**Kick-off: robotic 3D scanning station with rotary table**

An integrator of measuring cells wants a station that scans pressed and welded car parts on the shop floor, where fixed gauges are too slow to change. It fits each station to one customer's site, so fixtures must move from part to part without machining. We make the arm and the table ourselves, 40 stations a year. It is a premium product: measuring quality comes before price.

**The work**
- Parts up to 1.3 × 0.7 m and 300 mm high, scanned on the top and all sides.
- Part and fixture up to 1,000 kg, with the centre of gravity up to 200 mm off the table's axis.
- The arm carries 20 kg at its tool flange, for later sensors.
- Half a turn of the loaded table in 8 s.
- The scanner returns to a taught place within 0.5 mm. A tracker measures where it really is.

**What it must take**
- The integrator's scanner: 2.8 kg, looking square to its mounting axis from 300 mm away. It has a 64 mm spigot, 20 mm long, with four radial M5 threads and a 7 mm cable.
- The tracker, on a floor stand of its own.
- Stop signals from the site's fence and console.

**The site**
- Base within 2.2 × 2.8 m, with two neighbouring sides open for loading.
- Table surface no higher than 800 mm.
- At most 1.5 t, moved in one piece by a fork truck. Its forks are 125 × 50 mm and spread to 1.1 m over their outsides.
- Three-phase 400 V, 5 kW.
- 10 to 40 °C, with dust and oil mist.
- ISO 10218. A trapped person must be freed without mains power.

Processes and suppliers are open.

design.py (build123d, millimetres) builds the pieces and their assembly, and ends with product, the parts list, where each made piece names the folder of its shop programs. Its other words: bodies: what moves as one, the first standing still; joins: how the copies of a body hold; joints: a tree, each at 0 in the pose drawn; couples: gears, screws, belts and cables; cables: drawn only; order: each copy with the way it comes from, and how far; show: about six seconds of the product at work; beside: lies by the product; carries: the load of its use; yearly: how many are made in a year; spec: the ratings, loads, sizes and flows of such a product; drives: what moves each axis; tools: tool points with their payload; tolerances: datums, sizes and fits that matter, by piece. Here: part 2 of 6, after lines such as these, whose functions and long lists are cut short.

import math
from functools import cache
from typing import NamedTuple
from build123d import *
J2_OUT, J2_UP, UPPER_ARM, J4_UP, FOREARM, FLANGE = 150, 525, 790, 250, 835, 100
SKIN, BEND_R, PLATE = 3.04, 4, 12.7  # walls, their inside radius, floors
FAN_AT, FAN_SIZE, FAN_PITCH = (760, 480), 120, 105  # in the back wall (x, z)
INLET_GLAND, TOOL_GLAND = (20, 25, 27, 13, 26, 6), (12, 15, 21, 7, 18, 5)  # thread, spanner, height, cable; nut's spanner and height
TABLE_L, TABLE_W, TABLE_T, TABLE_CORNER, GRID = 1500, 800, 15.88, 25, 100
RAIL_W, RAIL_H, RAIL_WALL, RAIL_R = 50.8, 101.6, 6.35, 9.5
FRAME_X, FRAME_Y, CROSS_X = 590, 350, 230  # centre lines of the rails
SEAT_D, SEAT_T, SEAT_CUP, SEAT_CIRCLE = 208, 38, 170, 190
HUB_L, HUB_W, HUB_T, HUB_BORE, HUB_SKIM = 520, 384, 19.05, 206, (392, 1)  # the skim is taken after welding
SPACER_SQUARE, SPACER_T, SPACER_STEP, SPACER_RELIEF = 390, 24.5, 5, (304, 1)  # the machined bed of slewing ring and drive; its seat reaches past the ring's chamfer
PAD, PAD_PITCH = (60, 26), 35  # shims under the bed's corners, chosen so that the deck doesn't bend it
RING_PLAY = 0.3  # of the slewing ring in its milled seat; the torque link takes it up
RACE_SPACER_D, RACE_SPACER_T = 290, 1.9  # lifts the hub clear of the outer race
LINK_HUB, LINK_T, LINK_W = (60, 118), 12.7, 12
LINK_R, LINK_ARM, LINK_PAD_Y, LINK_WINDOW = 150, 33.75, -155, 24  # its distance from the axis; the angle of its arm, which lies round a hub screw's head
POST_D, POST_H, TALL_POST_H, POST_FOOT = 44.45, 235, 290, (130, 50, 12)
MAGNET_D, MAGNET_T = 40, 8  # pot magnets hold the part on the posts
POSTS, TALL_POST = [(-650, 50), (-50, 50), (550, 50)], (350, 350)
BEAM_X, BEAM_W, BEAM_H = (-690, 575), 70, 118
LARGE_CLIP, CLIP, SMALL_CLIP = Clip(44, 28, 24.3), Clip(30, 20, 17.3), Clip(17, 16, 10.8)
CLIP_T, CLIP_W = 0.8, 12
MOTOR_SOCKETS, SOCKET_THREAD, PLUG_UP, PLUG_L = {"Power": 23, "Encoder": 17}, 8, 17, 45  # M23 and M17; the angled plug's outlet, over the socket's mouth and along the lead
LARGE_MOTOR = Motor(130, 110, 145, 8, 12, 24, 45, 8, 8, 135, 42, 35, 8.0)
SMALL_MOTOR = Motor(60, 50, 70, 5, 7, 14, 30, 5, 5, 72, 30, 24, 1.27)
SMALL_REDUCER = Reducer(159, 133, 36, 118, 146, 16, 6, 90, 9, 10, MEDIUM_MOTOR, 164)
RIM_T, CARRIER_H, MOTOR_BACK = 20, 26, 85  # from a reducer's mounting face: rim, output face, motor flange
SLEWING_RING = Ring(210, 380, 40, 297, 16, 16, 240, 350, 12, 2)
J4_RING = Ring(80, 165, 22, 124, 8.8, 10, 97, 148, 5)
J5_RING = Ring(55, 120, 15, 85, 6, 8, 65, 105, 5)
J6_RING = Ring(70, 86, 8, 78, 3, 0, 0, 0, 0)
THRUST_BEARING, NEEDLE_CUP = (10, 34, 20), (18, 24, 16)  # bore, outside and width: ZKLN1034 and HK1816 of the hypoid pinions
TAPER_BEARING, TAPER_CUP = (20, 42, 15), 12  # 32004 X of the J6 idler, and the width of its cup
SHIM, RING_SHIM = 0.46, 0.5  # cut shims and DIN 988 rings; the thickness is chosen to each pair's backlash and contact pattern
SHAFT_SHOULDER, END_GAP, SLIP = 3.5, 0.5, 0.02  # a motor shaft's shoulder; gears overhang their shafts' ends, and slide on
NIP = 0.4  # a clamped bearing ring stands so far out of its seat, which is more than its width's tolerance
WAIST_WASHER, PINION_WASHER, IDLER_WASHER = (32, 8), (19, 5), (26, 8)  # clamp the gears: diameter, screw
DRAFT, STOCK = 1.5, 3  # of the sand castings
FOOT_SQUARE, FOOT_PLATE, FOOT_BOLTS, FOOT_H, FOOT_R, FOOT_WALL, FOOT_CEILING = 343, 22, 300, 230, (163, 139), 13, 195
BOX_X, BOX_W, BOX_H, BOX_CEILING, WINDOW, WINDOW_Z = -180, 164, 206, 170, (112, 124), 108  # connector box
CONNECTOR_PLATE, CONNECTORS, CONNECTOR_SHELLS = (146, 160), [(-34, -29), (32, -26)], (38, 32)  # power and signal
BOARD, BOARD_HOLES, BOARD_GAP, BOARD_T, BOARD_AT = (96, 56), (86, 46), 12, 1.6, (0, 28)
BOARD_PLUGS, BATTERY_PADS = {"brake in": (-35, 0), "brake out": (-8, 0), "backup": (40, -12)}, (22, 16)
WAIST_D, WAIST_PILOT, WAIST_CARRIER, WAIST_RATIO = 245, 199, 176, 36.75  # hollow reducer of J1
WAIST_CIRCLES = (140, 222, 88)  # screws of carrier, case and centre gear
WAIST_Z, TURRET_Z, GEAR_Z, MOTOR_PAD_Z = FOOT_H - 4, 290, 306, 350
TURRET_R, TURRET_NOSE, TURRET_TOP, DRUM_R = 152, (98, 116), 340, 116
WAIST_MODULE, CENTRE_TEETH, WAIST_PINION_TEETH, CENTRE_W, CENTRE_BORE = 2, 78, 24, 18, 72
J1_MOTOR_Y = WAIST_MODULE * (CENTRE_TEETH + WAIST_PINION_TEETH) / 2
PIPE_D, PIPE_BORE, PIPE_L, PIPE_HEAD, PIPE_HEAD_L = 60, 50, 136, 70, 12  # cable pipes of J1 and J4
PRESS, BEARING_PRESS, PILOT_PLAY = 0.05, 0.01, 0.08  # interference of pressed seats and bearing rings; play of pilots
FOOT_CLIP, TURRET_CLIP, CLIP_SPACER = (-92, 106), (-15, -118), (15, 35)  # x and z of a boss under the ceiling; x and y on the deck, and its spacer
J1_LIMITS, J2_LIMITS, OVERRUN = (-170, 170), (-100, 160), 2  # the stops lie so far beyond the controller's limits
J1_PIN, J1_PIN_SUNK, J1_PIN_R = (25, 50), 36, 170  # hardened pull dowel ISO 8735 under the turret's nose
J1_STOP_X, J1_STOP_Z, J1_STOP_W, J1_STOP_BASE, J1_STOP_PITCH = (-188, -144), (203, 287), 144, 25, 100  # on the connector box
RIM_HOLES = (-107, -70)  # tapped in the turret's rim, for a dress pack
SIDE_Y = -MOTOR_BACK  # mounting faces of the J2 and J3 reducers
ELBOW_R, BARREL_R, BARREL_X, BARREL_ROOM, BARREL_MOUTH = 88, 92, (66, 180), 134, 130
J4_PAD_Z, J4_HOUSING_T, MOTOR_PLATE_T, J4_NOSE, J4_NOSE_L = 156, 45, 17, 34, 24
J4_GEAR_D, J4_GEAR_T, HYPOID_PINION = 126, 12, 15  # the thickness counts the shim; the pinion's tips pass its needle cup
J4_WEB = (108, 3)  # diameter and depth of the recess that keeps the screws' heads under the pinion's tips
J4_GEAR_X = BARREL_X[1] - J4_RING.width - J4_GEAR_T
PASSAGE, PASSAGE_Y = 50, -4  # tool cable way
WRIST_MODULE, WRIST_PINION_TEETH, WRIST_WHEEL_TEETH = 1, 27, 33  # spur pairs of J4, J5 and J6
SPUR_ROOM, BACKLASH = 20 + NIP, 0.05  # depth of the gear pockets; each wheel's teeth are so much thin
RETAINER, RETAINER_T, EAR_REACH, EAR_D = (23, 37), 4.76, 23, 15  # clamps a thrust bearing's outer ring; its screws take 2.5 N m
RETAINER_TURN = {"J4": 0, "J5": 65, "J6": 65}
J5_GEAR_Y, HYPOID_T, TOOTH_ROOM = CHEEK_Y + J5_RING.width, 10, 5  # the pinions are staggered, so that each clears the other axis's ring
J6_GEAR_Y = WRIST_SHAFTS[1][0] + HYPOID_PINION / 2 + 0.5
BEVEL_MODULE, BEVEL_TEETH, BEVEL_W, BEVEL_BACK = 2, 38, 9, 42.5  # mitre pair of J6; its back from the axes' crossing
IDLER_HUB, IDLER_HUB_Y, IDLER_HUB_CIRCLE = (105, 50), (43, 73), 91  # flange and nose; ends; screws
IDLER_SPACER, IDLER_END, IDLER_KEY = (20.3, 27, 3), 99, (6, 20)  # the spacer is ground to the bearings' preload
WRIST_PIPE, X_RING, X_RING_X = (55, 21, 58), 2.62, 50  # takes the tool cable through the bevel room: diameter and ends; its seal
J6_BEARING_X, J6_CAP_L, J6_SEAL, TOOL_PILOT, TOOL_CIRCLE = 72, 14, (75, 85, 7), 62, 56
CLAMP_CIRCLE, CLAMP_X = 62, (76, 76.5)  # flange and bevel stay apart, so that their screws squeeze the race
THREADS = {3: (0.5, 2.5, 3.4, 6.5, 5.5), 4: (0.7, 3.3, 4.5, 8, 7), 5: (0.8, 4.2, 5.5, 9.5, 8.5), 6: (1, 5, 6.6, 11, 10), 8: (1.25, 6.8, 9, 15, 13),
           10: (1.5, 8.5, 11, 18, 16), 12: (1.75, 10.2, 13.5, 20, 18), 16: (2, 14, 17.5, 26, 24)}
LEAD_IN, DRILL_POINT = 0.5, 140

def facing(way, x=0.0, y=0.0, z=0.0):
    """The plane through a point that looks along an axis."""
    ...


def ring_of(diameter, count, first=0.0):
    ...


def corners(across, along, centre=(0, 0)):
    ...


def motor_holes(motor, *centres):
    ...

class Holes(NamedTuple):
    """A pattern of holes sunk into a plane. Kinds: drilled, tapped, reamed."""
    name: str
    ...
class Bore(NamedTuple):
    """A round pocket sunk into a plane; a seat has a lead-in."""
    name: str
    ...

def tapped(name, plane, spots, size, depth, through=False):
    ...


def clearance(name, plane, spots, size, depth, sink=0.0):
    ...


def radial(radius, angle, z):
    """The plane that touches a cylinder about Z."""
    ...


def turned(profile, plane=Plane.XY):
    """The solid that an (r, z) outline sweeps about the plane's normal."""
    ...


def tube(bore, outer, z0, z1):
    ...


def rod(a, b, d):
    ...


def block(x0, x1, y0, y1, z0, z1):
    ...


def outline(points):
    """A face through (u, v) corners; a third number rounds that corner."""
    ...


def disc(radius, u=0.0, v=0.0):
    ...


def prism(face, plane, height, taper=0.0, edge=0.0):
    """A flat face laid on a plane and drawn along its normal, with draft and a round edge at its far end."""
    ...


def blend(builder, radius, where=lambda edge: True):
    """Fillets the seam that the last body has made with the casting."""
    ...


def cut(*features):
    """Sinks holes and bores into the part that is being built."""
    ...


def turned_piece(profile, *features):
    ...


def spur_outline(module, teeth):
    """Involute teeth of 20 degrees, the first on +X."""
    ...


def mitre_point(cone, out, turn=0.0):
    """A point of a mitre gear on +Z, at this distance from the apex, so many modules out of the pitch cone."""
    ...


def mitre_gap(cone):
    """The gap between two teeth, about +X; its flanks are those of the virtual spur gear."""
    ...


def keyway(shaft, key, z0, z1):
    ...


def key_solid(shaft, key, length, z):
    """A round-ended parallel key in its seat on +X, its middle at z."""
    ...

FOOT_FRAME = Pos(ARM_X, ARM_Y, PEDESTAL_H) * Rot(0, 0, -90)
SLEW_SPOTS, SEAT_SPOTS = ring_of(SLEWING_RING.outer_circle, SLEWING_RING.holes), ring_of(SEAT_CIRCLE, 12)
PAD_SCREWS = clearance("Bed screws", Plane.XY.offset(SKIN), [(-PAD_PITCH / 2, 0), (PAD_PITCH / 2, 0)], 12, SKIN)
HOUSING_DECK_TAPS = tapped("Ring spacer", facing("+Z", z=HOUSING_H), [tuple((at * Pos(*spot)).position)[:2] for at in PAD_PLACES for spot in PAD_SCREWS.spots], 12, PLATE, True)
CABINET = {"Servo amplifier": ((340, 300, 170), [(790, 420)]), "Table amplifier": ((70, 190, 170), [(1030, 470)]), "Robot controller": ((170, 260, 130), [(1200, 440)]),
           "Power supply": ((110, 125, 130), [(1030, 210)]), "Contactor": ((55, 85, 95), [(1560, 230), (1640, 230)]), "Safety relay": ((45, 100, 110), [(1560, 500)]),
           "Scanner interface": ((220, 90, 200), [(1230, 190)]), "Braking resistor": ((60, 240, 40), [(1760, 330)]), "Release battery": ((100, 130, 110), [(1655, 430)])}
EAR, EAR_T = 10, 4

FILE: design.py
def make_levelling_foot():
    with BuildPart() as foot:
        add(turned([(0, 0), (30, 0), (30, 8), (14, 20), (8, 20), (8, 120, 1), (0, 120)]))
        with BuildSketch(Plane.XY.offset(20)):
            RegularPolygon(12, 6, major_radius=False)
        extrude(amount=10)
    return foot.part


def cabinet_unit(name):
    """An enclosed unit with two mounting ears, ribs or vents, and a terminal row; its back lies on z = 0."""
    wide, high, deep = CABINET[name][0]
    with BuildPart() as unit:
        Box(wide, high, deep - 12, align=(Align.CENTER, Align.CENTER, Align.MIN))
        Box(min(wide, 40), high + 4 * EAR, EAR_T, align=(Align.CENTER, Align.CENTER, Align.MIN))
        with Locations((0, high / 2 - 14, deep - 6)):
            Box(wide - 10, 18, 12)
        with Locations((0, -12, deep - 12)):
            with GridLocations(14, 0, int(wide // 14) - 1, 1):
                Box(5, high - 50, 8, mode=Mode.SUBTRACT)
        cut(clearance("Ears", Plane.XY.offset(EAR_T), [(0, side * (high / 2 + EAR)) for side in (-1, 1)], 6, EAR_T))
    return unit.part


SWITCH_BOX_SCREWS = clearance("Switch box", Plane.XY.offset(50), [(-30, 0), (30, 0)], 5, 50, 42)


def make_switch_box():
    with BuildPart() as case:
        with BuildSketch():
            RectangleRounded(76, 76, 8)
        extrude(amount=50)
        cut(SWITCH_BOX_SCREWS, Holes("Wiring room", facing("-Z"), [(0, 0)], 47, 30))
    return case.part


def make_stop_button():
    return turned([(0, 50), (12, 50), (12, 64), (20, 64), (20, 72), (14, 78), (0, 80)])


def make_isolator_handle():
    with BuildPart() as handle:
        add(turned([(0, 50), (22, 50), (22, 58, 2), (0, 58)]))
        with Locations((0, 0, 68)):
            Box(10, 42, 20)
    return handle.part


def make_release_selector():
    with BuildPart() as selector:
        add(turned([(0, 0), (15, 0), (15, 12, 2), (0, 12)], facing("+Z", 0, 17, 50)))
        with Locations((0, 17, 72)):
            Box(3, 22, 20)
    return selector.part


def make_release_button():
    return turned([(0, 0), (15, 0), (15, 14, 1), (12, 14), (12, 9), (0, 9)], facing("+Z", 0, -17, 50))


FAN_SCREWS = clearance("Fan", Plane.XY.offset(25), corners(FAN_PITCH, FAN_PITCH), 4, 25)


def make_fan():
    with BuildPart() as fan:
        with BuildSketch():
            RectangleRounded(FAN_SIZE, FAN_SIZE, 6)
            Circle(FAN_SIZE / 2 - 3, mode=Mode.SUBTRACT)
            Circle(22)
            with PolarLocations(39, 7):
                Rectangle(40, 9)
        extrude(amount=25)
        cut(FAN_SCREWS)
    return fan.part


def grommet(hole, bore, wall):
    """A rubber grommet in a wall from z = 0 down; bore 0 is a blind plug."""
    r = hole / 2
    return turned([(bore / 2, 3), (r + 3, 3, 1.5), (r + 3, 0), (r, 0), (r, -wall), (r + 0.8, -wall), (r - 1, -wall - 3), (bore / 2, -wall - 3)])


# ================================================================ table
def reducer_seat(reducer, plane):
    """Pocket, screw holes and motor seat for a cycloidal reducer whose rim lies on the plane."""
    back = Plane(origin=plane.origin - plane.z_dir * MOTOR_BACK, x_dir=plane.x_dir, z_dir=-plane.z_dir)
    motor = reducer.motor
    return (Bore("Reducer seat", plane, reducer.body, reducer.body_l + 4),
            tapped("Reducer screws", plane, ring_of(reducer.rim_circle, reducer.rim_screws, 15), reducer.rim_screw, 2.75 * reducer.rim_screw),
            Bore("Motor pilot", back, motor.pilot, 5),
            Bore("Input shaft way", back, motor.shaft + 26, MOTOR_BACK - reducer.body_l - 4, False),
            tapped("Motor screws", back, motor_holes(motor), motor.screw, 2 * motor.screw + 2))


def output_spots(r):
    """In three groups, between the crankshafts."""
    places = r.out_screws // 3 + 1
    return [spot for k, spot in enumerate(ring_of(r.out_circle, 3 * places, 90)) if k % places]


def grease_ports(plane, spots, depth):
    """Tapped M6 for a nipple and for the screw that lets the old grease out, and drilled on into the gear room."""
    return (tapped("Grease ports", plane, spots, 6, 8), Holes("Grease ways", plane, spots, THREADS[6][1], depth))


SEAT_POCKET, SEAT_RIM_TAPS, SEAT_PILOT, SEAT_WAY, SEAT_MOTOR_TAPS = reducer_seat(SMALL_REDUCER, Plane.XY)
TABLE_SEAT = [(SEAT_WAY.d / 2, -SEAT_POCKET.depth), (SEAT_WAY.d / 2, 5 - MOTOR_BACK), (SEAT_PILOT.d / 2, 5 - MOTOR_BACK), (SEAT_PILOT.d / 2, -MOTOR_BACK, LEAD_IN),
              ((SEAT_CUP - PILOT_PLAY) / 2, -MOTOR_BACK, 2), ((SEAT_CUP - PILOT_PLAY) / 2, -SEAT_T), (SEAT_D / 2, -SEAT_T, 1), (SEAT_D / 2, 0, 1), (SEAT_POCKET.d / 2, 0, LEAD_IN), (SEAT_POCKET.d / 2, -SEAT_POCKET.depth)]
SEAT_HOLES = clearance("Deck screws", Plane.XY, SEAT_SPOTS, 8, SEAT_T, 23)
SEAT_GREASE = grease_ports(SEAT_PILOT.plane, [(0, -60), (0, 60)], MOTOR_BACK - SEAT_POCKET.depth)
SPACER_TOP = Plane.XY.offset(SPACER_T)
SPACER_BORES = [Bore("Outer race's seat", SPACER_TOP, SLEWING_RING.outer + RING_PLAY, SPACER_STEP), Bore("Relief under the inner race", SPACER_TOP.offset(-SPACER_STEP), *SPACER_RELIEF, False)]
SPACER_PILOT = Bore("Table seat's pilot", SPACER_TOP.offset(-SPACER_STEP - SPACER_RELIEF[1]), SEAT_CUP, SPACER_T - SPACER_STEP - SPACER_RELIEF[1])
SPACER_TAPS = [tapped("Slewing ring", SPACER_TOP.offset(-SPACER_STEP), SLEW_SPOTS, SLEWING_RING.screw, SPACER_T - SPACER_STEP, True), tapped("Table seat", SPACER_PILOT.plane, SEAT_SPOTS, 8, SPACER_PILOT.depth, True)]
SPACER_SCREWS = clearance("Deck screws", SPACER_TOP, HOUSING_DECK_TAPS.spots, 12, SPACER_T)
LINK_OUTPUT_SCREWS = clearance("Reducer output", Plane.XY.offset(LINK_T), output_spots(SMALL_REDUCER), SMALL_REDUCER.out_screw, LINK_T)
LINK_SCREWS = clearance("Hub screws", Plane.XY.offset(LINK_T), [(LINK_R, LINK_PAD_Y + u) for u, _ in PAD_SCREWS.spots], 12, LINK_T)
HUB_LINK_TAPS = tapped("Torque link", Plane.XY.offset(HUB_T), LINK_SCREWS.spots, 12, HUB_T, True)
HUB_SCREWS = clearance("Slewing ring", Plane.XY.offset(HUB_T), ring_of(SLEWING_RING.inner_circle, SLEWING_RING.holes, 180 / SLEWING_RING.holes), SLEWING_RING.screw, HUB_T)
HUB_JIG_HOLES = Holes("Pins of the welding jig", Plane.XY.offset(HUB_T), corners(340, 330), 8, HUB_T)
HUB_CENTRE = Bore("Room for the reducer", Plane.XY.offset(HUB_T), HUB_BORE, HUB_T, False)
HUB_SEAT = Bore("Seat on the inner race", facing("-Z"), *HUB_SKIM, False)
RAIL_SPOTS = [(x, 0) for x in (-450, -150, 150, 450)]
RAIL_TAPS = tapped("Table top", Plane.XY.offset(RAIL_H / 2), RAIL_SPOTS, 6, RAIL_WALL, True)
TOP_SCREWS = clearance("Frame screws", Plane.XY, [(x, side * FRAME_Y) for x, _ in RAIL_SPOTS for side in (-1, 1)], 6, TABLE_T, 6.5)
GRID_SPOTS = [(GRID * (i - 7), GRID * (j - 3.5)) for j in range(8) for i in range(15)]
TOP_GRID = tapped("Fixture grid", Plane.XY, GRID_SPOTS, 8, TABLE_T, True)
RAIL_LENGTHS = {"side": 2 * FRAME_X - RAIL_W, "end": 2 * FRAME_Y + RAIL_W, "cross": 2 * FRAME_Y - RAIL_W}
POST_FOOT_SCREWS = clearance("Table screws", Plane.XY.offset(POST_FOOT[2]), [(-GRID / 2, 0), (GRID / 2, 0)], 8, POST_FOOT[2])
POST_SCREW = clearance("Post screw", facing("-Z"), [(0, 0)], 8, POST_FOOT[2], 8.5)


def make_table_seat():
    return turned_piece(TABLE_SEAT, SEAT_RIM_TAPS, SEAT_MOTOR_TAPS, SEAT_HOLES, *SEAT_GREASE)


def make_ring_spacer():
    """One set-up cuts the ring's seat and the drive's pilot, so that the two share an axis."""
    with BuildPart() as bed:
        Box(SPACER_SQUARE, SPACER_SQUARE, SPACER_T, align=(Align.CENTER, Align.CENTER, Align.MIN))
        cut(*SPACER_BORES, SPACER_PILOT, *SPACER_TAPS, SPACER_SCREWS)
    return bed.part


def make_bed_shim():
    with BuildPart() as shim:
        with BuildSketch():
            RectangleRounded(*PAD, 6)
        extrude(amount=SKIN)
        cut(PAD_SCREWS)
    return shim.part


def make_race_spacer():
    return turned_piece(tube(SLEWING_RING.bore, RACE_SPACER_D, 0, RACE_SPACER_T), HUB_SCREWS)


def make_torque_link():
    """An arm on the reducer's output, the link from its tip, and the pad that is screwed to the hub."""
    reach = LINK_R / math.cos(math.radians(LINK_ARM))
    tip = reach * math.sin(math.radians(LINK_ARM))
    with BuildPart() as link:
        with BuildSketch() as plan:
            add(hull_of_circles(LINK_HUB[1] / 2, reach, 14), rotation=LINK_ARM)
            with Locations((LINK_R, LINK_PAD_Y)):
                RectangleRounded(PAD[1] + 4, PAD[0], 3)
                Rectangle(LINK_W, tip - LINK_PAD_Y, align=(Align.CENTER, Align.MIN))
            fillet(plan.vertices().filter_by(lambda v: abs(abs(v.X - LINK_R) - LINK_W / 2) < 0.01 and LINK_PAD_Y < v.Y < tip), 5)
            Circle(LINK_HUB[0] / 2, mode=Mode.SUBTRACT)
            with PolarLocations(SLEWING_RING.inner_circle / 2, 1, LINK_ARM):
                Circle(LINK_WINDOW / 2, mode=Mode.SUBTRACT)
        extrude(amount=LINK_T)
        cut(LINK_OUTPUT_SCREWS, LINK_SCREWS)
    return link.part


def hull_of_circles(big, distance, small):
    """Two circles, at the origin and along +X, and their common tangents."""
    c = (big - small) / distance
    s = math.sqrt(1 - c * c)
    with BuildSketch() as hull:
        with BuildLine():
            ThreePointArc((big * c, big * s), (-big, 0), (big * c, -big * s))
            ThreePointArc((distance + small * c, -small * s), (distance + small, 0), (distance + small * c, small * s))
            for side in (-1, 1):
                Line((big * c, side * big * s), (distance + small * c, side * small * s))
        make_face()
    return hull.sketch.face()


def make_table_hub():
    with BuildPart() as hub:
        with BuildSketch():
            RectangleRounded(HUB_L, HUB_W, 15)
        extrude(amount=HUB_T)
        cut(HUB_SCREWS, HUB_JIG_HOLES, HUB_LINK_TAPS, HUB_CENTRE, HUB_SEAT)
    return hub.part


def rail(kind, *features):
    """A box section along X."""
    with BuildPart() as bar:
        with BuildSketch(Plane.YZ):
            RectangleRounded(RAIL_W, RAIL_H, RAIL_R)
            RectangleRounded(RAIL_W - 2 * RAIL_WALL, RAIL_H - 2 * RAIL_WALL, RAIL_R - RAIL_WALL, mode=Mode.SUBTRACT)
        extrude(amount=RAIL_LENGTHS[kind] / 2, both=True)
        cut(*features)
    return bar.part


RAIL_VENT = Holes("Weld vent", facing("-Z", z=-RAIL_H / 2), [(230, 0)], 6, RAIL_WALL)


def make_side_rail():
    return rail("side", RAIL_TAPS)


def make_end_rail():
    return rail("end")


def make_cross_rail():
    return rail("cross", RAIL_VENT)


def make_table_top():
    with BuildPart() as top:
        with BuildSketch():
            RectangleRounded(TABLE_L, TABLE_W, TABLE_CORNER)
            with Locations(*GRID_SPOTS):
                Circle(TOP_GRID.d / 2, mode=Mode.SUBTRACT)
        extrude(amount=-TABLE_T)
        cut(TOP_SCREWS)
    return top.part


def make_post_foot():
    with BuildPart() as foot:
        with BuildSketch():
            SlotOverall(*POST_FOOT[:2])
        extrude(amount=POST_FOOT[2])
        cut(POST_FOOT_SCREWS, POST_SCREW)
    return foot.part


POST_TAP = tapped("Foot screw", facing("-Z"), [(0, 0)], 8, 20)


def post_profile(height):
    top = height - POST_FOOT[2] - MAGNET_T
    return [(0, 0), (POST_D / 2, 0, LEAD_IN), (POST_D / 2, top, 1), (0, top)]


def magnet_tap(height):
    return tapped("Magnet screw", Plane.XY.offset(height - POST_FOOT[2] - MAGNET_T), [(0, 0)], 6, 14)


def make_post():
    return turned_piece(post_profile(POST_H), POST_TAP, magnet_tap(POST_H))


def make_tall_post():
    return turned_piece(post_profile(TALL_POST_H), POST_TAP, magnet_tap(TALL_POST_H))


def make_post_magnet():  # the head of its screw locates the part
    return turned([(THREADS[6][2] / 2, -MAGNET_T), (MAGNET_D / 2, -MAGNET_T, 1), (MAGNET_D / 2, 0), (THREADS[6][2] / 2, 0)])


def make_table_target():
    with BuildPart() as target:
        add(turned([(0, -12), (4, -12, 0.6), (4, 0), (20, 0), (20, 4), (6, 8), (6, 16), (0, 16)]))
        with BuildSketch(Plane.XY.offset(16)):
            RegularPolygon(17, 6)
        extrude(amount=14, taper=25)
    return target.part


def make_workpiece():
    """A pressed cross-member with two bolting plates; it lies on the posts."""
    x0, x1 = BEAM_X
    with BuildPart() as beam:
        with BuildSketch(facing("+X", x0, 0, BEAM_H / 2)):
            RectangleRounded(BEAM_W, BEAM_H, 12)
            RectangleRounded(BEAM_W - 4, BEAM_H - 4, 10, mode=Mode.SUBTRACT)
        extrude(amount=x1 - x0)
        with BuildSketch(facing("-Y", y=1 - BEAM_W / 2)):
            for x in (x0 + 70, x1 - 165):
                with Locations((x, 32)):
                    RectangleRounded(125, 160, 10)
                    with GridLocations(48, 60, 2, 2):
                        SlotOverall(30, 20, rotation=90, mode=Mode.SUBTRACT)
        extrude(amount=6)
        cut(Holes("Locating holes", facing("-Z"), [(x, 0) for x, _ in POSTS], THREADS[6][4] + 0.4, 2))
        cut(Holes("Side hole", facing("-Y", y=-BEAM_W / 2), [(x1 - 75, BEAM_H / 2)], 16, 2))
    return beam.part


# ================================================================ bought drive parts
@cache
def motor_stator(m):
    """Flange on z = 0, shaft toward +z."""
    with BuildPart() as stator:
        with BuildSketch():
            RectangleRounded(m.frame, m.frame, m.frame / 7.5)
        extrude(amount=-m.flange)
        with BuildSketch():
            RegularPolygon(m.frame / 2, 8, major_radius=False, rotation=22.5)
        extrude(amount=-m.stator_l)
        add(turned([(0, 0), ((m.pilot - PILOT_PLAY) / 2, 0), ((m.pilot - PILOT_PLAY) / 2, 3, LEAD_IN), (0, 3)]))
        shaft, room = m.shaft / 2 + 0.05, 0.28 * m.frame + 0.5
        add(turned([(0, 3), (shaft + 1.5, 3), (shaft + 1.5, -m.flange), (room, -m.flange), (room, 10 - m.stator_l), (shaft, 10 - m.stator_l), (shaft, -m.stator_l), (0, -m.stator_l)]), mode=Mode.SUBTRACT)
        cut(motor_screws(m))
    return stator.part


def motor_screws(m):
    return clearance("Motor screws", facing("-Z", z=-m.flange), motor_holes(m), m.screw, m.flange)


@cache
def motor_rotor(m):
    shaft, drum, tail = m.shaft / 2, 0.28 * m.frame, -m.stator_l - m.brake_l - 5
    with BuildPart() as rotor:
        add(turned([(0, m.shaft_l), (shaft, m.shaft_l, LEAD_IN), (shaft, SHAFT_SHOULDER), (shaft + 1.5, SHAFT_SHOULDER), (shaft + 1.5, -m.flange - 0.1), (drum, -m.flange - 0.1),
                    (drum, 10.1 - m.stator_l), (shaft, 10.1 - m.stator_l), (shaft, tail), (0, tail)]))
        add(key_solid(m.shaft, m.key, m.shaft_l * 0.6, m.shaft_l * 0.65))
        cut(end_tap(facing("+Z", z=m.shaft_l), m.end_screw))
    return rotor.part


def end_tap(plane, size):
    return tapped("End screw", plane, [(0, 0)], size, 2 * size + 1)


def end_washer(d, screw_size):
    return turned(tube(THREADS[screw_size][2], d, 0, SKIN))


def make_waist_washer():
    return end_washer(*WAIST_WASHER)


def make_pinion_washer():
    return end_washer(*PINION_WASHER)


def make_idler_washer():
    return end_washer(*IDLER_WASHER)


@cache
def motor_brake(m):
    return turned(tube(m.shaft + 1, m.frame - 4, -m.stator_l - m.brake_l, -m.stator_l))


def motor_sockets(m):
    """The mouths of the power and the encoder socket, side by side on the cap's rim."""
    return [Plane(origin=(side * 0.18 * m.frame, -m.frame / 2, -m.stator_l - m.brake_l - m.encoder_l / 2), x_dir=(0, 0, 1), z_dir=(0, -1, 0)) for side in (-1, 1)]


@cache
def motor_encoder(m):
    """The encoder's cap, with the sockets for power and signal: at the back of the small motor, and radial on the others."""
    top = -m.stator_l - m.brake_l
    end, r, back = top - m.encoder_l, 0.4 * m.frame, 8 if m is SMALL_MOTOR else 0
    with BuildPart() as cap:
        add(turned([(0, top - 6), (m.shaft / 2 + 1, top - 6), (m.shaft / 2 + 1, top), (r, top), (r - 2, end + back, 3), (0, end + back)]))
        if back:
            add([rod((side * r / 2.4, 0, end), (side * r / 2.4, 0, end + back + 1), m.frame / 5) for side in (-1, 1)])
        else:
            add([turned([(0, -0.35 * m.frame), (d / 2, -0.35 * m.frame), (d / 2, 0, LEAD_IN), (0, 0)], mouth) for d, mouth in zip(MOTOR_SOCKETS.values(), motor_sockets(m))])
    return cap.part


@cache
def motor_plug(d):
    """Keyed angled plug. Its coupling nut takes the socket below z = 0, and its outlet, which can be swivelled, lies along +x."""
    r = d / 2
    with BuildPart() as plug:
        add(turned([(r, -SOCKET_THREAD), (r + 2, -SOCKET_THREAD, LEAD_IN), (r + 2, 3, LEAD_IN), (r - 1, 3), (r - 1, PLUG_UP), (0, PLUG_UP), (0, 0), (r, 0)]))
        add(turned([(0, -r - 1), (r + 0.5, -r - 1, 3), (r + 0.5, PLUG_L - 8), (r - 3, PLUG_L), (0, PLUG_L)], facing("+X", z=PLUG_UP)))
    return plug.part


def rim_screws(r):
    return clearance("Rim screws", Plane.XY.offset(RIM_T), ring_of(r.rim_circle, r.rim_screws, 15), r.rim_screw, RIM_T, r.rim_screw + 0.5)


def output_taps(r):
    return tapped("Output screws", Plane.XY.offset(CARRIER_H), output_spots(r), r.out_screw, 2.2 * r.out_screw)


SEAL_CORD, SEAL_GROOVE = 2, (1.6, 2.7)  # O-rings on the reducers' pilots: cord; depth and width of the groove
SEAL_Z, WAIST_SEAL_Z, INPUT_TOP, DRAW_BOLT_L = -6, TURRET_Z + 3, 9.5, 30


def seal_groove(pilot, z):
    """The corners of an O-ring's groove in a pilot, from the top down."""
    r, floor, half = (pilot - PILOT_PLAY) / 2, pilot / 2 - SEAL_GROOVE[0], SEAL_GROOVE[1] / 2
    return [(r, z + half), (floor, z + half), (floor, z - half), (r, z - half)]


@cache
def reducer_case(r):
    """The pin ring with its rim; the mounting face is z = 0."""
    body, bore = (r.body - PILOT_PLAY) / 2, r.carrier / 2 + 0.1
    return turned_piece([(bore, RIM_T), (r.rim / 2, RIM_T, LEAD_IN), (r.rim / 2, 0), (body, 0), *seal_groove(r.body, SEAL_Z),
                         (body, -r.body_l, 1), (bore, -r.body_l), (bore, -24.1), (bore + 5, -24.1), (bore + 5, -13.9), (bore, -13.9)], rim_screws(r))


@cache
def reducer_carrier(r):
    """The output, with its cranks and discs drawn as one body; the ridge is the main bearing."""
    out, way = (r.carrier - PILOT_PLAY) / 2, r.motor.shaft / 2 + 8
    return turned_piece([(0, CARRIER_H), (out, CARRIER_H, 1), (out, -14), (out + 5, -14), (out + 5, -24), (out, -24), (out, -r.body_l), (way, -r.body_l), (way, 10), (0, 10)], output_taps(r))


def draw_bolt(r):
    """Pulls the input gear onto the end of the motor's shaft."""
    m = r.motor
    head = m.shaft_l - MOTOR_BACK + DRAW_BOLT_L - 1.5 * m.end_screw
    return clearance("Draw bolt", Plane.XY.offset(INPUT_TOP), [(0, 0)], m.end_screw, INPUT_TOP + MOTOR_BACK - m.shaft_l, INPUT_TOP - head)


@cache
def reducer_input(r):
    m, start, bore = r.motor, 12 - MOTOR_BACK, (r.motor.shaft + SLIP) / 2
    with BuildPart() as gear:
        add(turned([(bore, start, LEAD_IN), (m.shaft / 2 + 7.5, start), (m.shaft / 2 + 7.5, INPUT_TOP, 1), (0, INPUT_TOP), (0, m.shaft_l - MOTOR_BACK), (bore, m.shaft_l - MOTOR_BACK)]))
        add(keyway(m.shaft, m.key, start, m.shaft_l - MOTOR_BACK), mode=Mode.SUBTRACT)
        cut(draw_bolt(r))
    return gear.part


@cache
def o_ring(seat):
    """The ring as it lies in its groove, for a bore of this diameter."""
    with BuildPart() as ring:
        Torus(seat / 2 - SEAL_GROOVE[0] + SEAL_CORD / 2, SEAL_CORD / 2)
    return ring.part


WAIST_CASE_SCREWS = clearance("Case screws", facing("-Z", z=FOOT_H + 2), ring_of(WAIST_CIRCLES[1], 8, 22.5), 10, TURRET_Z - FOOT_H - 2, 25)
WAIST_CARRIER_TAPS = tapped("Foot screws", facing("-Z", z=WAIST_Z), ring_of(WAIST_CIRCLES[0], 8, 22.5), 12, 25)
WAIST_INPUT_TAPS = tapped("Gear screws", Plane.XY.offset(GEAR_Z), ring_of(WAIST_CIRCLES[2], 6), 6, 10, True)

def make_waist_case():
    bore, pilot = WAIST_CARRIER / 2 + 0.1, (WAIST_PILOT - PILOT_PLAY) / 2
    return turned_piece([(bore, FOOT_H + 2), (WAIST_D / 2, FOOT_H + 2, 1), (WAIST_D / 2, TURRET_Z, 1), (pilot, TURRET_Z), *seal_groove(WAIST_PILOT, WAIST_SEAL_Z)[::-1],
                         (pilot, TURRET_Z + 6, LEAD_IN), (bore, TURRET_Z + 6), (bore, 266.1), (bore + 5, 266.1), (bore + 5, 253.9), (bore, 253.9)], WAIST_CASE_SCREWS)


def make_waist_carrier():
    out, way = (WAIST_CARRIER - PILOT_PLAY) / 2, PIPE_D / 2 + 1
    return turned_piece([(way, WAIST_Z), (out, WAIST_Z, 1), (out, 254), (out + 5, 254), (out + 5, 266), (out, 266), (out, 294), (42.1, 294), (42.1, 284.1), (46.1, 284.1), (46.1, 273.9), (42.1, 273.9), (42.1, 265.9), (way, 265.9)], WAIST_CARRIER_TAPS)


def make_waist_input():
    return turned_piece([(32, 266), (42, 266), (42, 274), (46, 274), (46, 284), (42, 284), (42, GEAR_Z - 10), (52, GEAR_Z - 10), (52, GEAR_Z), (CENTRE_BORE / 2, GEAR_Z), (CENTRE_BORE / 2, GEAR_Z + 6, LEAD_IN), (32, GEAR_Z + 6)], WAIST_INPUT_TAPS)


def outer_race(ring, *features):
    p, h, c = ring.pitch / 2 + 0.25, ring.roller * 0.707, ring.width / 2
    return turned_piece([(p, 0), (ring.outer / 2, 0, ring.edge), (ring.outer / 2, ring.width, ring.edge), (p, ring.width), (p, c + h), (p + h, c), (p, c - h)], *features)


def inner_race(ring, *features):
    """The row of crossed rollers is one ridge on this race."""
    p, h, c = ring.pitch / 2, ring.roller * 0.707, ring.width / 2
    return turned_piece([(ring.bore / 2, 0, ring.edge), (p - 0.25, 0), (p - 0.25, c - h), (p, c - h), (p + h, c), (p, c + h), (p - 0.25, c + h), (p - 0.25, ring.width), (ring.bore / 2, ring.width, ring.edge)], *features)


def race_holes(ring, circle, sink=0.0, first=0.0):
    return clearance("Race screws", Plane.XY.offset(ring.width), ring_of(circle, ring.holes, first), ring.screw, ring.width, sink)


SLEW_OUTER_SCREWS = race_holes(SLEWING_RING, SLEWING_RING.outer_circle, 13)._replace(d=14)
SLEW_INNER_TAPS = tapped("Hub screws", Plane.XY.offset(SLEWING_RING.width), HUB_SCREWS.spots, SLEWING_RING.screw, SLEWING_RING.width, True)
J5_OUTER_SCREWS = race_holes(J5_RING, J5_RING.outer_circle, 8)


def bearing_ring(size, which):
    """The rolling elements are left to the gap between the rings."""
    bore, outer, width = size
    return turned(tube(bore, bore + 0.45 * (outer - bore), 0, width) if which == "inner" else [(bore / 2 + 0.225 * (outer - bore) + 0.3, 0), (outer / 2, 0, 0.3), (outer / 2, width, 0.3), (bore / 2 + 0.225 * (outer - bore) + 0.3, width)])


def make_needle_cup():
    bore, outer, width = NEEDLE_CUP
    return turned([(bore / 2 + 0.015, 0, 0.3), (outer / 2, 0, 0.6), (outer / 2, width, 0.6), (bore / 2 + 0.015, width, 0.3)])


def make_idler_cone():
    """With its rollers; its back lies on z = 0."""
    bore, _, width = TAPER_BEARING
    return turned([(bore / 2, 0, 0.6), (15.5, 0), (15.5, 2), (19.3, width - TAPER_CUP), (16.4, width - 0.5), (13, width - 0.5), (13, width), (bore / 2, width, 0.3)])


def make_idler_cup():
    _, outer, width = TAPER_BEARING
    return turned([(19.35, width - TAPER_CUP), (outer / 2, width - TAPER_CUP, 0.3), (outer / 2, width, 0.6), (16.32, width)])


def shim_ring(bore, outer):
    return turned(tube(bore + 0.1, outer, 0, RING_SHIM))


@cache
def shaft_seal(shaft, bore, width):
    outer = bore + 0.2  # the rubber case is oversize, DIN 3760
    return turned([(shaft / 2, width * 0.55), (shaft / 2 + 1.5, 0), (outer / 2, 0, 0.4), (outer / 2, width), (outer / 2 - 1.5, width), (outer / 2 - 1.5, 1.6), (shaft / 2 + 2.6, 1.6),
                   (shaft / 2 + 1.8, width * 0.8), (shaft / 2, width * 0.7)])


SPUR_Z, REAR_BEARING_Z = MOTOR_PLATE_T + 1.5, MOTOR_PLATE_T + SPUR_ROOM - NIP  # from the motor flange
THRUST_END, SHAFT_TAIL = REAR_BEARING_Z + THRUST_BEARING[2], SPUR_Z - 7
WHEEL_KEY = (THRUST_BEARING[0], 3, 14, SPUR_Z + 9)


@cache
def hypoid_shaft(journal, tip):
    """Pinion shaft of a lapped hypoid set, from the motor's flange; the teeth are drawn as their pitch surface."""
    seat, body, track, head, start = THRUST_BEARING[0] / 2, 8, NEEDLE_CUP[0] / 2, HYPOID_PINION / 2, journal - NEEDLE_CUP[2] - 1
    with BuildPart() as shaft:
        add(turned([(0, SHAFT_TAIL), (seat, SHAFT_TAIL, LEAD_IN), (seat, SPUR_Z), (seat + 0.005, SPUR_Z), (seat + 0.005, THRUST_END + RING_SHIM), (body, THRUST_END + RING_SHIM, 0.3), (body, start - 2), (track, start),
                    (track, journal + 1), (head - 0.5, journal + 5), (head - 0.5, tip - 18), (head, tip - 18), (head, tip, 1), (0, tip)]))
        add(key_solid(*WHEEL_KEY), mode=Mode.SUBTRACT)
    return shaft.part


J4_GEAR_SCREWS = clearance("Forearm screws", facing("-Z", z=J4_GEAR_X + J4_WEB[1]), ring_of(J4_RING.inner_circle, J4_RING.holes), 5, J4_GEAR_T - J4_WEB[1], 5)
J5_WEB_Y = J5_GEAR_Y + HYPOID_T - 2
J5_GEAR_SCREWS = clearance("Wrist screws", Plane.XY.offset(J5_WEB_Y), ring_of(J5_RING.inner_circle, J5_RING.holes), 5, J5_WEB_Y - J5_GEAR_Y, 5)


def make_j4_ring_gear():
    back, end, toe, web = J4_GEAR_X + J4_GEAR_T - SHIM, BARREL_X[1] + 4, J4_WEB[0] / 2, J4_GEAR_X + J4_WEB[1]
    return turned_piece([(33, web), (toe, web), (toe, J4_GEAR_X), (J4_GEAR_D / 2, J4_GEAR_X, 1), (J4_GEAR_D / 2, back - 1), (57, back - 1), (57, back), (J4_RING.bore / 2, back),
                         (J4_RING.bore / 2, end, LEAD_IN), (33, end)], J4_GEAR_SCREWS)


def make_j5_ring_gear():
    back, top, bore = J5_GEAR_Y + SHIM, J5_GEAR_Y + HYPOID_T, IDLER_HUB[1] / 2
    return turned_piece([(bore, back, LEAD_IN), (39, back), (39, back + 1), (46, back + 1), (46, top, 1), (38, top), (38, J5_WEB_Y), (bore, J5_WEB_Y)], J5_GEAR_SCREWS)


def gear_shim(bore, outer, screws=None):
    return turned_piece(tube(bore + 0.5, outer, 0, SHIM), *([clearance("Screws", Plane.XY.offset(SHIM), screws.spots, 5, SHIM)] if screws else []))


def make_j4_gear_shim():
    return gear_shim(J4_RING.bore, 114, J4_GEAR_SCREWS)


def make_j5_gear_shim():
    return gear_shim(J5_RING.bore, 78, J5_GEAR_SCREWS)


def make_bevel_shim():
    return gear_shim(J6_RING.bore, 76)


CONE_Y = (IDLER_HUB_Y[0], IDLER_HUB_Y[0] + 2 * TAPER_BEARING[2] + IDLER_SPACER[2])  # backs of the two cones
IDLER_D, IDLER_KEY_Y, IDLER_WASHER_Y = TAPER_BEARING[0], IDLER_END - IDLER_KEY[1] / 2 - 1, IDLER_END + END_GAP
IDLER_TAP = end_tap(facing("+Z", z=IDLER_END), IDLER_WASHER[1])
J6_GEAR_BACK = J6_GEAR_Y + 8


def make_j6_ring_gear():
    bore, start, recess = (IDLER_D + 0.01 + SLIP) / 2, CONE_Y[1] + RING_SHIM, IDLER_WASHER[0] / 2 + 1
    with BuildPart() as gear:
        add(turned([(bore, start, LEAD_IN), (15, start), (17, start + 3), (17, IDLER_END - 3), (22, J6_GEAR_Y + 2), (34, J6_GEAR_Y + 2), (35, J6_GEAR_Y), (44, J6_GEAR_Y, 1), (44, J6_GEAR_BACK, 1),
                    (recess, J6_GEAR_BACK), (recess, IDLER_WASHER_Y), (bore, IDLER_WASHER_Y)]))
        add(keyway(IDLER_D, IDLER_KEY[0], start, IDLER_WASHER_Y), mode=Mode.SUBTRACT)
    return gear.part


def mitre_gear(body):
    """The toothed rim on a body, whose outline runs from the rim's heel round to its toe."""
    heel = BEVEL_MODULE * BEVEL_TEETH / math.sqrt(2)
    rim = [mitre_point(cone, out) for cone, out in ((heel - BEVEL_W, -1.6), (heel - BEVEL_W, 1), (heel, 1), (heel, -1.6))]
    with BuildPart() as gear:
        add(turned([*((p.X, p.Z) for p in rim), (rim[-1].X, BEVEL_BACK), *body]))
        with PolarLocations(0, BEVEL_TEETH):
            add(Solid.make_loft([mitre_gap(heel - BEVEL_W - 1), mitre_gap(heel + 1)], ruled=True), mode=Mode.SUBTRACT)
    return gear.part


def make_idler_bevel():
    """In one piece with its shaft."""
    shaft = IDLER_D / 2 + 0.005
    with BuildPart() as gear:
        add(mitre_gear([(shaft, BEVEL_BACK), (shaft, IDLER_END, LEAD_IN), (0, IDLER_END), (0, 35), (27, 35)]))
        add(key_solid(IDLER_D, *IDLER_KEY, IDLER_KEY_Y), mode=Mode.SUBTRACT)
        cut(IDLER_TAP)
    return gear.part


CLAMP_SPOTS, CLAMP_PIN_AT = [spot for k, spot in enumerate(ring_of(CLAMP_CIRCLE, 8)) if k % 4 != 2], [(0, -CLAMP_CIRCLE / 2)]
BEVEL_TAPS = tapped("Flange screws", Plane.XY.offset(CLAMP_X[0]), CLAMP_SPOTS, 4, 10)
X_RING_GROOVE = (WRIST_PIPE[0] / 2 + 0.9 * X_RING, X_RING + 0.5)  # radius of its floor, width


def make_flange_bevel():
    seat, shoulder, bore, (floor, wide) = J6_RING.bore / 2, J6_BEARING_X - SHIM, WRIST_PIPE[0] / 2 + 0.2, X_RING_GROOVE
    with BuildPart() as gear:
        add(mitre_gear([(38, BEVEL_BACK + 3), (38, shoulder), (seat, shoulder), (seat, CLAMP_X[0], LEAD_IN), (PASSAGE / 2, CLAMP_X[0], LEAD_IN), (PASSAGE / 2, WRIST_PIPE[2] + 1, LEAD_IN), (bore, WRIST_PIPE[2] + 1),
                        (bore, X_RING_X + wide / 2), (floor, X_RING_X + wide / 2), (floor, X_RING_X - wide / 2), (bore, X_RING_X - wide / 2), (bore, 35)]))
        cut(BEVEL_TAPS, Holes("Dowel", BEVEL_TAPS.plane, CLAMP_PIN_AT, 4.02, 7, "reamed", False))
    return gear.part


def make_x_ring():
    with BuildPart() as ring:
        Torus((WRIST_PIPE[0] / 2 + X_RING_GROOVE[0]) / 2, X_RING / 2)
    return ring.part


def dowel(d, length):
    return turned([(0, 0), (d / 2, 0, d / 10), (d / 2, length, d / 10), (0, length)])


@cache
def screw(standard, d, length):
    """The head bears on z = 0 and the shank points down."""
    button = standard == "ISO7380"
    head, high = ({3: 5.7, 4: 7.6, 5: 9.5, 6: 10.5, 8: 14}[d], 0.55 * d) if button else (THREADS[d][4], d)
    crown = [(head / 2, 0.1 * d), (0.42 * head, 0.3 * d), (0.4 * d, high)] if button else [(head / 2, high, 0.08 * d)]
    with BuildPart() as solid:
        add(turned([(0, -length), (d / 2, -length, min(0.12 * d, 0.6)), (d / 2, 0), (head / 2, 0), *crown, (0, high)]))
        with BuildSketch(Plane.XY.offset(high)):
            RegularPolygon((0.3 if button else 0.4) * d, 6, major_radius=False)
        extrude(amount=-0.55 * high, mode=Mode.SUBTRACT)
    return solid.part


def hexagon_nut(thread, across, high):
    with BuildPart() as nut:
        with BuildSketch():
            RegularPolygon(across / 2, 6, major_radius=False)
            Circle(thread / 2, mode=Mode.SUBTRACT)
        extrude(amount=high)
    return nut.part


NUTS = {6: (10, 5.2), 16: (24, 14.8)}  # ISO 4032: spanner, height


def nut(size):
    return hexagon_nut(size, *NUTS[size])


def make_fan_nut():
    with BuildPart() as locking:
        add(hexagon_nut(4, 7, 3.2))
        add(turned([(2, 3.2), (3.3, 3.2), (3.3, 5, 0.5), (2, 5)]))
    return locking.part


def sleeve(screw_size, d, length):
    """Its knurl bites into the cover; its top lies on z = 0."""
    return turned(tube(screw_size + 0.3, d + 0.08, -length, 0))


CLIP_SCREW = Holes("Clip screw", Plane.XY.offset(2 * CLIP_T + 0.2), [(0, 0)], 5.3, 2 * CLIP_T + 0.2)


def clip_band(clip):
    """Its screw stands on the origin, and the bundle runs along y."""
    loop, bend, upper = clip.up - CLIP_T / 2, 1.5 + CLIP_T / 2, CLIP_SCREW.depth - CLIP_T / 2
    fall = math.degrees(math.asin((clip.up - upper - bend) / (loop + bend)))
    knee = (loop + bend) * math.cos(math.radians(fall)) - clip.reach
    with BuildPart() as band:
        with BuildLine(Plane.XZ) as path:
            Line((6, CLIP_T / 2), (-clip.reach, CLIP_T / 2))
            CenterArc((-clip.reach, clip.up), loop, -90, -270 - fall)
            CenterArc((knee, upper + bend), bend, 180 - fall, 90 + fall)
            Line((knee, upper), (6, upper))
        with BuildSketch(facing("-X", 6, 0, CLIP_T / 2)):
            Rectangle(CLIP_W, CLIP_T)
        sweep(path=path.line)
        cut(CLIP_SCREW)
    return band.part


def clip_liner(clip):
    return turned(tube(clip.d, 2 * (clip.up - CLIP_T), -CLIP_W / 2, CLIP_W / 2), facing("+Y", -clip.reach, 0, clip.up))


def make_clip_spacer():
    return turned(tube(CLIP_SCREW.d, CLIP_SPACER[0], -CLIP_SPACER[1], 0))


def make_grease_nipple():
    with BuildPart() as nipple:
        add(turned([(0, -5.5), (3, -5.5, 0.5), (3, 0), (2.2, 3), (2.2, 6), (3.2, 8), (2, 10.5), (0, 10.5)]))
        with BuildSketch():
            RegularPolygon(3.5, 6, major_radius=False)
        extrude(amount=3)
    return nipple.part


# ================================================================ spur gears
class Spur(NamedTuple):
    module: float
    teeth: int
    bore: float
    width: float
    key: float = 0
    hub: float = 0
    hub_d: float = 0

    def profile(self, grinding=0.0):
        tip, bore = self.module * (self.teeth + 2) / 2, self.bore / 2 - grinding
        top = [(self.hub_d / 2, self.width), (self.hub_d / 2, self.width + self.hub, 1), (bore, self.width + self.hub, LEAD_IN)] if self.hub else [(bore, self.width, LEAD_IN)]
        return [(bore, 0, LEAD_IN), (tip, 0), (tip, self.width), *top]


CENTRE_GEAR = Spur(WAIST_MODULE, CENTRE_TEETH, CENTRE_BORE, CENTRE_W)
WAIST_PINION = Spur(WAIST_MODULE, WAIST_PINION_TEETH, LARGE_MOTOR.shaft + SLIP, CENTRE_W + 2, LARGE_MOTOR.key, LARGE_MOTOR.shaft_l + END_GAP - SHAFT_SHOULDER - CENTRE_W - 2, 40)
WRIST_PINION = Spur(WRIST_MODULE, WRIST_PINION_TEETH, SMALL_MOTOR.shaft + SLIP, SMALL_MOTOR.shaft_l + END_GAP - SPUR_Z, SMALL_MOTOR.key, SPUR_Z - SHAFT_SHOULDER, 23)
WRIST_WHEEL = Spur(WRIST_MODULE, WRIST_WHEEL_TEETH, WHEEL_KEY[0] + 0.01 + SLIP, 8, WHEEL_KEY[1], REAR_BEARING_Z - SPUR_Z - 8, 17)
CENTRE_GEAR_SCREWS = clearance("Input screws", Plane.XY.offset(CENTRE_W), WAIST_INPUT_TAPS.spots, 6, CENTRE_W, 6.5)


@cache
def spur_gear(gear):
    with BuildPart() as wheel:
        with BuildSketch():
            add(spur_outline(gear.module, gear.teeth))
        extrude(amount=gear.width)
        top = gear.width + gear.hub
        if gear.hub:
            add(turned([(0, 0), (gear.hub_d / 2, 0), (gear.hub_d / 2, top, 1), (0, top)]))
        cut(Bore("Bore", Plane.XY.offset(top), gear.bore, top), Bore("Bore", facing("-Z"), gear.bore, 1))
        if gear.key:
            add(keyway(round(gear.bore), gear.key, 0, top), mode=Mode.SUBTRACT)
    return wheel.part


def make_centre_gear():
    with BuildPart() as gear:
        add(spur_gear(CENTRE_GEAR))
        cut(CENTRE_GEAR_SCREWS)
    return gear.part


def make_waist_pinion():
    return spur_gear(WAIST_PINION)


def make_wrist_pinion():
    return spur_gear(WRIST_PINION)


def make_wrist_wheel():
    return spur_gear(WRIST_WHEEL)


def retainer_spots(axis, shaft, reaches=(EAR_REACH,)):
    return [(shaft[0] + u, shaft[1] + v) for reach in reaches for u, v in ring_of(2 * reach, 2, RETAINER_TURN[axis])]


RETAINER_SCREWS = clearance("Retainer screws", Plane.XY.offset(RETAINER_T), ring_of(2 * EAR_REACH, 2), 5, RETAINER_T)


def make_bearing_retainer():
    with BuildPart() as retainer:
        with BuildSketch():
            Circle(RETAINER[1] / 2)
            SlotCenterToCenter(2 * EAR_REACH, EAR_D)
            Circle(RETAINER[0] / 2, mode=Mode.SUBTRACT)
        extrude(amount=RETAINER_T)
        cut(RETAINER_SCREWS)
    return retainer.part


# ================================================================ foot
FOOT_TOP, BOX_FACE = facing("+Z", z=FOOT_H), facing("-X", BOX_X, 0, WINDOW_Z)
FOOT_BOLT_HOLES = clearance("Deck bolts", facing("+Z", z=FOOT_PLATE), corners(FOOT_BOLTS, FOOT_BOLTS), 16, FOOT_PLATE, 2)
FOOT_PIN_HOLES = Holes("Locating pins", facing("-Z"), corners(FOOT_BOLTS + 6, 210), 7, FOOT_PLATE)
FOOT_EARTH_TAP = tapped("Earth screw", FOOT_BOLT_HOLES.plane, [(-125, 135)], 6, FOOT_PLATE, True)._replace(head=FOOT_BOLT_HOLES.head, sink=FOOT_BOLT_HOLES.sink)
FOOT_PILOT = Bore("Reducer pilot", FOOT_TOP, WAIST_CARRIER, FOOT_H - WAIST_Z)
FOOT_PIPE_SEAT = Bore("Pipe seat", facing("+Z", z=WAIST_Z), PIPE_HEAD, PIPE_HEAD_L)
FOOT_CABLE_WAY = Bore("Cable way", FOOT_TOP, PIPE_BORE + 4, FOOT_H - FOOT_CEILING, False)
FOOT_CARRIER_SCREWS = clearance("Reducer screws", facing("-Z", z=FOOT_CEILING), WAIST_CARRIER_TAPS.spots, 12, WAIST_Z - FOOT_CEILING, 2)
PLATE_SPOTS = corners(CONNECTOR_PLATE[0] - 16, CONNECTOR_PLATE[1] - 18) + [(side * (CONNECTOR_PLATE[0] / 2 - 8), 0) for side in (-1, 1)]
FOOT_PLATE_TAPS = tapped("Connector plate", BOX_FACE, PLATE_SPOTS, 5, 10)
STOP_PAD_X = J1_STOP_X[1] + 1  # where the box's milled top ends
FOOT_STOP_TAPS = tapped("J1 stop", facing("+Z", J1_STOP_X[1] - 19, 0, J1_STOP_Z[0]), [(0, side * J1_STOP_PITCH / 2) for side in (-1, 1)], 16, 23)
J1_STOP_SCREWS = clearance("Foot screws", FOOT_STOP_TAPS.plane.offset(J1_STOP_BASE), FOOT_STOP_TAPS.spots, 16, J1_STOP_BASE)
FOOT_CLIP_TAP = tapped("Harness clip", facing("-Z", FOOT_CLIP[0], -LARGE_CLIP.reach, FOOT_CLIP[1]), [(0, 0)], 5, 12)
PLATE_FRAME = FOOT_FRAME * Plane(origin=(BOX_X, 0, WINDOW_Z), x_dir=(0, -1, 0), z_dir=(-1, 0, 0)).location
PLATE_SCREWS = clearance("Plate screws", Plane.XY.offset(SKIN), PLATE_SPOTS, 5, SKIN)
TOOL_CABLE_AT, TOOL_CABLE_HOLE = (0, -52), TOOL_GLAND[0] + 0.4
BOARD_SPOTS = corners(*BOARD_HOLES, BOARD_AT)
PLATE_BOARD_TAPS = tapped("Board posts", Plane.XY.offset(SKIN), BOARD_SPOTS, 3, SKIN, True)
CONNECTOR_SCREWS = [clearance("Connector screws", Plane.XY.offset(4), corners(shell + 2, shell + 2), 3, 4) for shell in CONNECTOR_SHELLS]
PLATE_CONNECTOR_TAPS = tapped("Connectors", Plane.XY.offset(SKIN), [(x + u, y + v) for (x, y), holes in zip(CONNECTORS, CONNECTOR_SCREWS) for u, v in holes.spots], 3, SKIN, True)
BATTERY_SCREWS = clearance("Battery case", Plane.XY.offset(30), [(-30, 0), (30, 0)], 3, 30, 25)
PLATE_BATTERY_TAPS = tapped("Battery case", Plane.XY.offset(SKIN), [(BOARD_AT[0] + u, BOARD_AT[1] + v) for u, v in BATTERY_SCREWS.spots], 3, SKIN, True)
BOARD_SCREWS = clearance("Board screws", Plane.XY.offset(BOARD_T), corners(*BOARD_HOLES), 3, BOARD_T)._replace(d=3.2)


@cache
def foot_casting():
    """The outside as cast: parted at the underside, with stock there, on the top and on the connector face."""
    (low, high), under, top = FOOT_R, Plane.XY.offset(-STOCK), FOOT_H + STOCK
    with BuildPart() as casting:
        with BuildSketch(Plane.XZ):
            add(outline([(0, -STOCK), (low, -STOCK), (high - 2, top, 18), (0, top)]))
        revolve(axis=Axis.Z)
        with BuildSketch(under):
            RectangleRounded(FOOT_SQUARE, FOOT_SQUARE, 24)
        extrude(amount=FOOT_PLATE + STOCK, taper=2)
        blend(casting, 6, lambda edge: edge.center().Z > 0)
        add(prism(outline([(BOX_X - 6, -BOX_W / 2, 10), (-60, -BOX_W / 2, 10), (-60, BOX_W / 2, 10), (BOX_X - 6, BOX_W / 2, 10)]), under, BOX_H + STOCK, 1, 4))
        blend(casting, 4, lambda edge: edge.center().Z > 0)
    return casting.part


@cache
def foot_core():
    """The room for the cables, with its print below the parting."""
    (low, high), under = FOOT_R, Plane.XY.offset(-STOCK)
    with BuildPart() as core:
        with BuildSketch(Plane.XZ):
            add(outline([(0, -40), (low - FOOT_WALL - 6, -40), (low - FOOT_WALL, -STOCK), (high - FOOT_WALL + 2, FOOT_CEILING, 20), (0, FOOT_CEILING)]))
        revolve(axis=Axis.Z)
        add(prism(outline([(BOX_X + 14, 15 - BOX_W / 2, 10), (-60, 15 - BOX_W / 2), (-60, BOX_W / 2 - 15), (BOX_X + 14, BOX_W / 2 - 15, 10)]), under, BOX_CEILING + STOCK, 1, 5))
        add(prism(disc(14), FOOT_CLIP_TAP.plane.offset(FOOT_CLIP[1] - FOOT_CEILING), FOOT_CEILING - FOOT_CLIP[1], DRAFT, 2), mode=Mode.SUBTRACT)  # leaves the clip's boss
        blend(core, 3)
    return core.part


def make_foot():
    with BuildPart() as foot:
        add(foot_casting())
        add(foot_core(), mode=Mode.SUBTRACT)
        add(block(BOX_X, FOOT_SQUARE, -FOOT_SQUARE, FOOT_SQUARE, 0, FOOT_H), mode=Mode.INTERSECT)
        with BuildSketch(BOX_FACE):
            RectangleRounded(*WINDOW, 10)
        extrude(amount=-24, mode=Mode.SUBTRACT)
        add(block(BOX_X, STOP_PAD_X, -BOX_W, BOX_W, J1_STOP_Z[0], FOOT_H), mode=Mode.SUBTRACT)
        cut(FOOT_STOP_TAPS, FOOT_BOLT_HOLES, FOOT_PIN_HOLES, FOOT_PILOT, FOOT_PIPE_SEAT, FOOT_CABLE_WAY, FOOT_CARRIER_SCREWS, FOOT_PLATE_TAPS, FOOT_EARTH_TAP, FOOT_CLIP_TAP)
    return foot.part


J1_STOP_FACE = facing("+X", J1_STOP_X[0])
J1_HORN = 2 * J1_PIN_R * math.sin(math.radians(180 - J1_LIMITS[1] - OVERRUN)) - J1_PIN[0]  # its width


def make_j1_stop():
    """The turret's pin meets either side of its horn, which bears the drive's peak torque. A run at full speed and load bends it by 30 degrees; it is then renewed."""
    (low, top), seat = J1_STOP_Z, J1_STOP_SCREWS.plane.origin.Z
    half = [(J1_STOP_W / 2, low, 1), (J1_STOP_W / 2, seat, 4), (J1_HORN / 2, seat, 10), (J1_HORN / 2, top, 1)]
    with BuildPart() as stop:
        add(prism(outline(half + [(-u, *rest) for u, *rest in half[::-1]]), J1_STOP_FACE, J1_STOP_X[1] - J1_STOP_X[0]))
        cut(J1_STOP_SCREWS)
    return stop.part


def buffer(d, screw_size, length):
    """The screw squeezes only its steel core; its seat lies on z = 0."""
    return turned([(THREADS[screw_size][2] / 2, 0), (d / 2, 0, 1), (d / 2, length, 2), (THREADS[screw_size][2] / 2, length)])


def make_connector_plate():
    with BuildPart() as plate:
        with BuildSketch():
            RectangleRounded(*CONNECTOR_PLATE, 6)
            for spot, shell in zip(CONNECTORS, CONNECTOR_SHELLS):
                with Locations(spot):
                    Circle(shell / 2 + 0.25, mode=Mode.SUBTRACT)
            with Locations((BOARD_AT[0] + BATTERY_PADS[0], BOARD_AT[1] - BATTERY_PADS[1])):
                Circle(5, mode=Mode.SUBTRACT)
            with Locations(TOOL_CABLE_AT):
                Circle(TOOL_CABLE_HOLE / 2, mode=Mode.SUBTRACT)
        extrude(amount=SKIN)
        cut(PLATE_SCREWS, PLATE_BOARD_TAPS, PLATE_CONNECTOR_TAPS, PLATE_BATTERY_TAPS)
    return plate.part


def connector(k):  # keyed flange receptacle with its plug
    r = CONNECTOR_SHELLS[k] / 2
    with BuildPart() as pair:
        with BuildSketch():
            RectangleRounded(2 * r + 10, 2 * r + 10, 4)
        extrude(amount=4)
        add(turned([(0, -14), (r, -14, 1), (r, 12), (r + 2.5, 12), (r + 2.5, 30), (r - 1, 32), (r - 1, 48), (r - 6, 56), (0, 56)]))
        cut(CONNECTOR_SCREWS[k])
    return pair.part


def make_battery_case():
    with BuildPart() as case:
        with BuildSketch():
            RectangleRounded(74, 60, 5)
        extrude(amount=30)
        cut(BATTERY_SCREWS)
    return case.part


def make_board_post():
    with BuildPart() as post:
        with BuildSketch():
            RegularPolygon(2.75, 6, major_radius=False)
        extrude(amount=BOARD_GAP)
        add(turned([(0, -4), (1.5, -4, 0.3), (1.5, 0), (0, 0)]))
        cut(Holes("Thread", Plane.XY.offset(BOARD_GAP), [(0, 0)], 3, 7))
    return post.part


def make_brake_board():  # fuses the brakes' feed, clamps each brake's own circuit and backs up the encoders
    with BuildPart() as board:
        with BuildSketch():
            Rectangle(*BOARD)
        extrude(amount=BOARD_T)
        cut(BOARD_SCREWS)
    return board.part


CABLE_PIPE = [(PIPE_BORE / 2, 0, 1.5), ((PIPE_HEAD + PRESS) / 2, 0, 1), ((PIPE_HEAD + PRESS) / 2, PIPE_HEAD_L, 0.3), (PIPE_D / 2, PIPE_HEAD_L), (PIPE_D / 2, PIPE_L, 1.5), (PIPE_BORE / 2, PIPE_L, 1.5)]


def make_cable_pipe():
    return turned_piece(CABLE_PIPE)


# ================================================================ turret
PARTING = facing("-Y")  # of turret and elbow: sketches are (x, z)
TURRET_UNDER, J1_PAD, J2_FACE = facing("-Z", z=TURRET_Z), facing("+Z", 0, J1_MOTOR_Y, MOTOR_PAD_Z), facing("-Y", J2_OUT, SIDE_Y, J2_UP)
GEAR_ROOF_Z, PAD_EDGE_Y, DRUM_EDGE_Z = GEAR_Z + CENTRE_W + 2, 33, J2_UP - DRUM_R - 4
PIPE_SEAL = (PIPE_D, 80, 8)
TURRET_PILOT = Bore("Reducer pilot", TURRET_UNDER, WAIST_PILOT, 7)
TURRET_GEAR_ROOM = Bore("Gear room", TURRET_UNDER, 166, GEAR_ROOF_Z - TURRET_Z, False)
TURRET_SEAL_SEAT = Bore("Pipe seal", facing("-Z", z=GEAR_ROOF_Z), *PIPE_SEAL[1:])
TURRET_PIPE_WAY = Bore("Pipe way", TURRET_UNDER, PIPE_D + 2, 71, False)
TURRET_CASE_TAPS = tapped("Reducer screws", TURRET_UNDER, WAIST_CASE_SCREWS.spots, 10, 20)
TURRET_PIN_SEAT = Holes("J1 stop pin", TURRET_UNDER, [(J1_PIN_R, 0)], J1_PIN[0] - 0.03, J1_PIN_SUNK, "reamed", False)
TURRET_RIM_TAPS = [tapped("Dress pack", radial(TURRET_R, angle, 325), [(0, 0)], 10, 14) for angle in RIM_HOLES]
J1_PILOT = Bore("J1 motor pilot", J1_PAD, LARGE_MOTOR.pilot, 4)
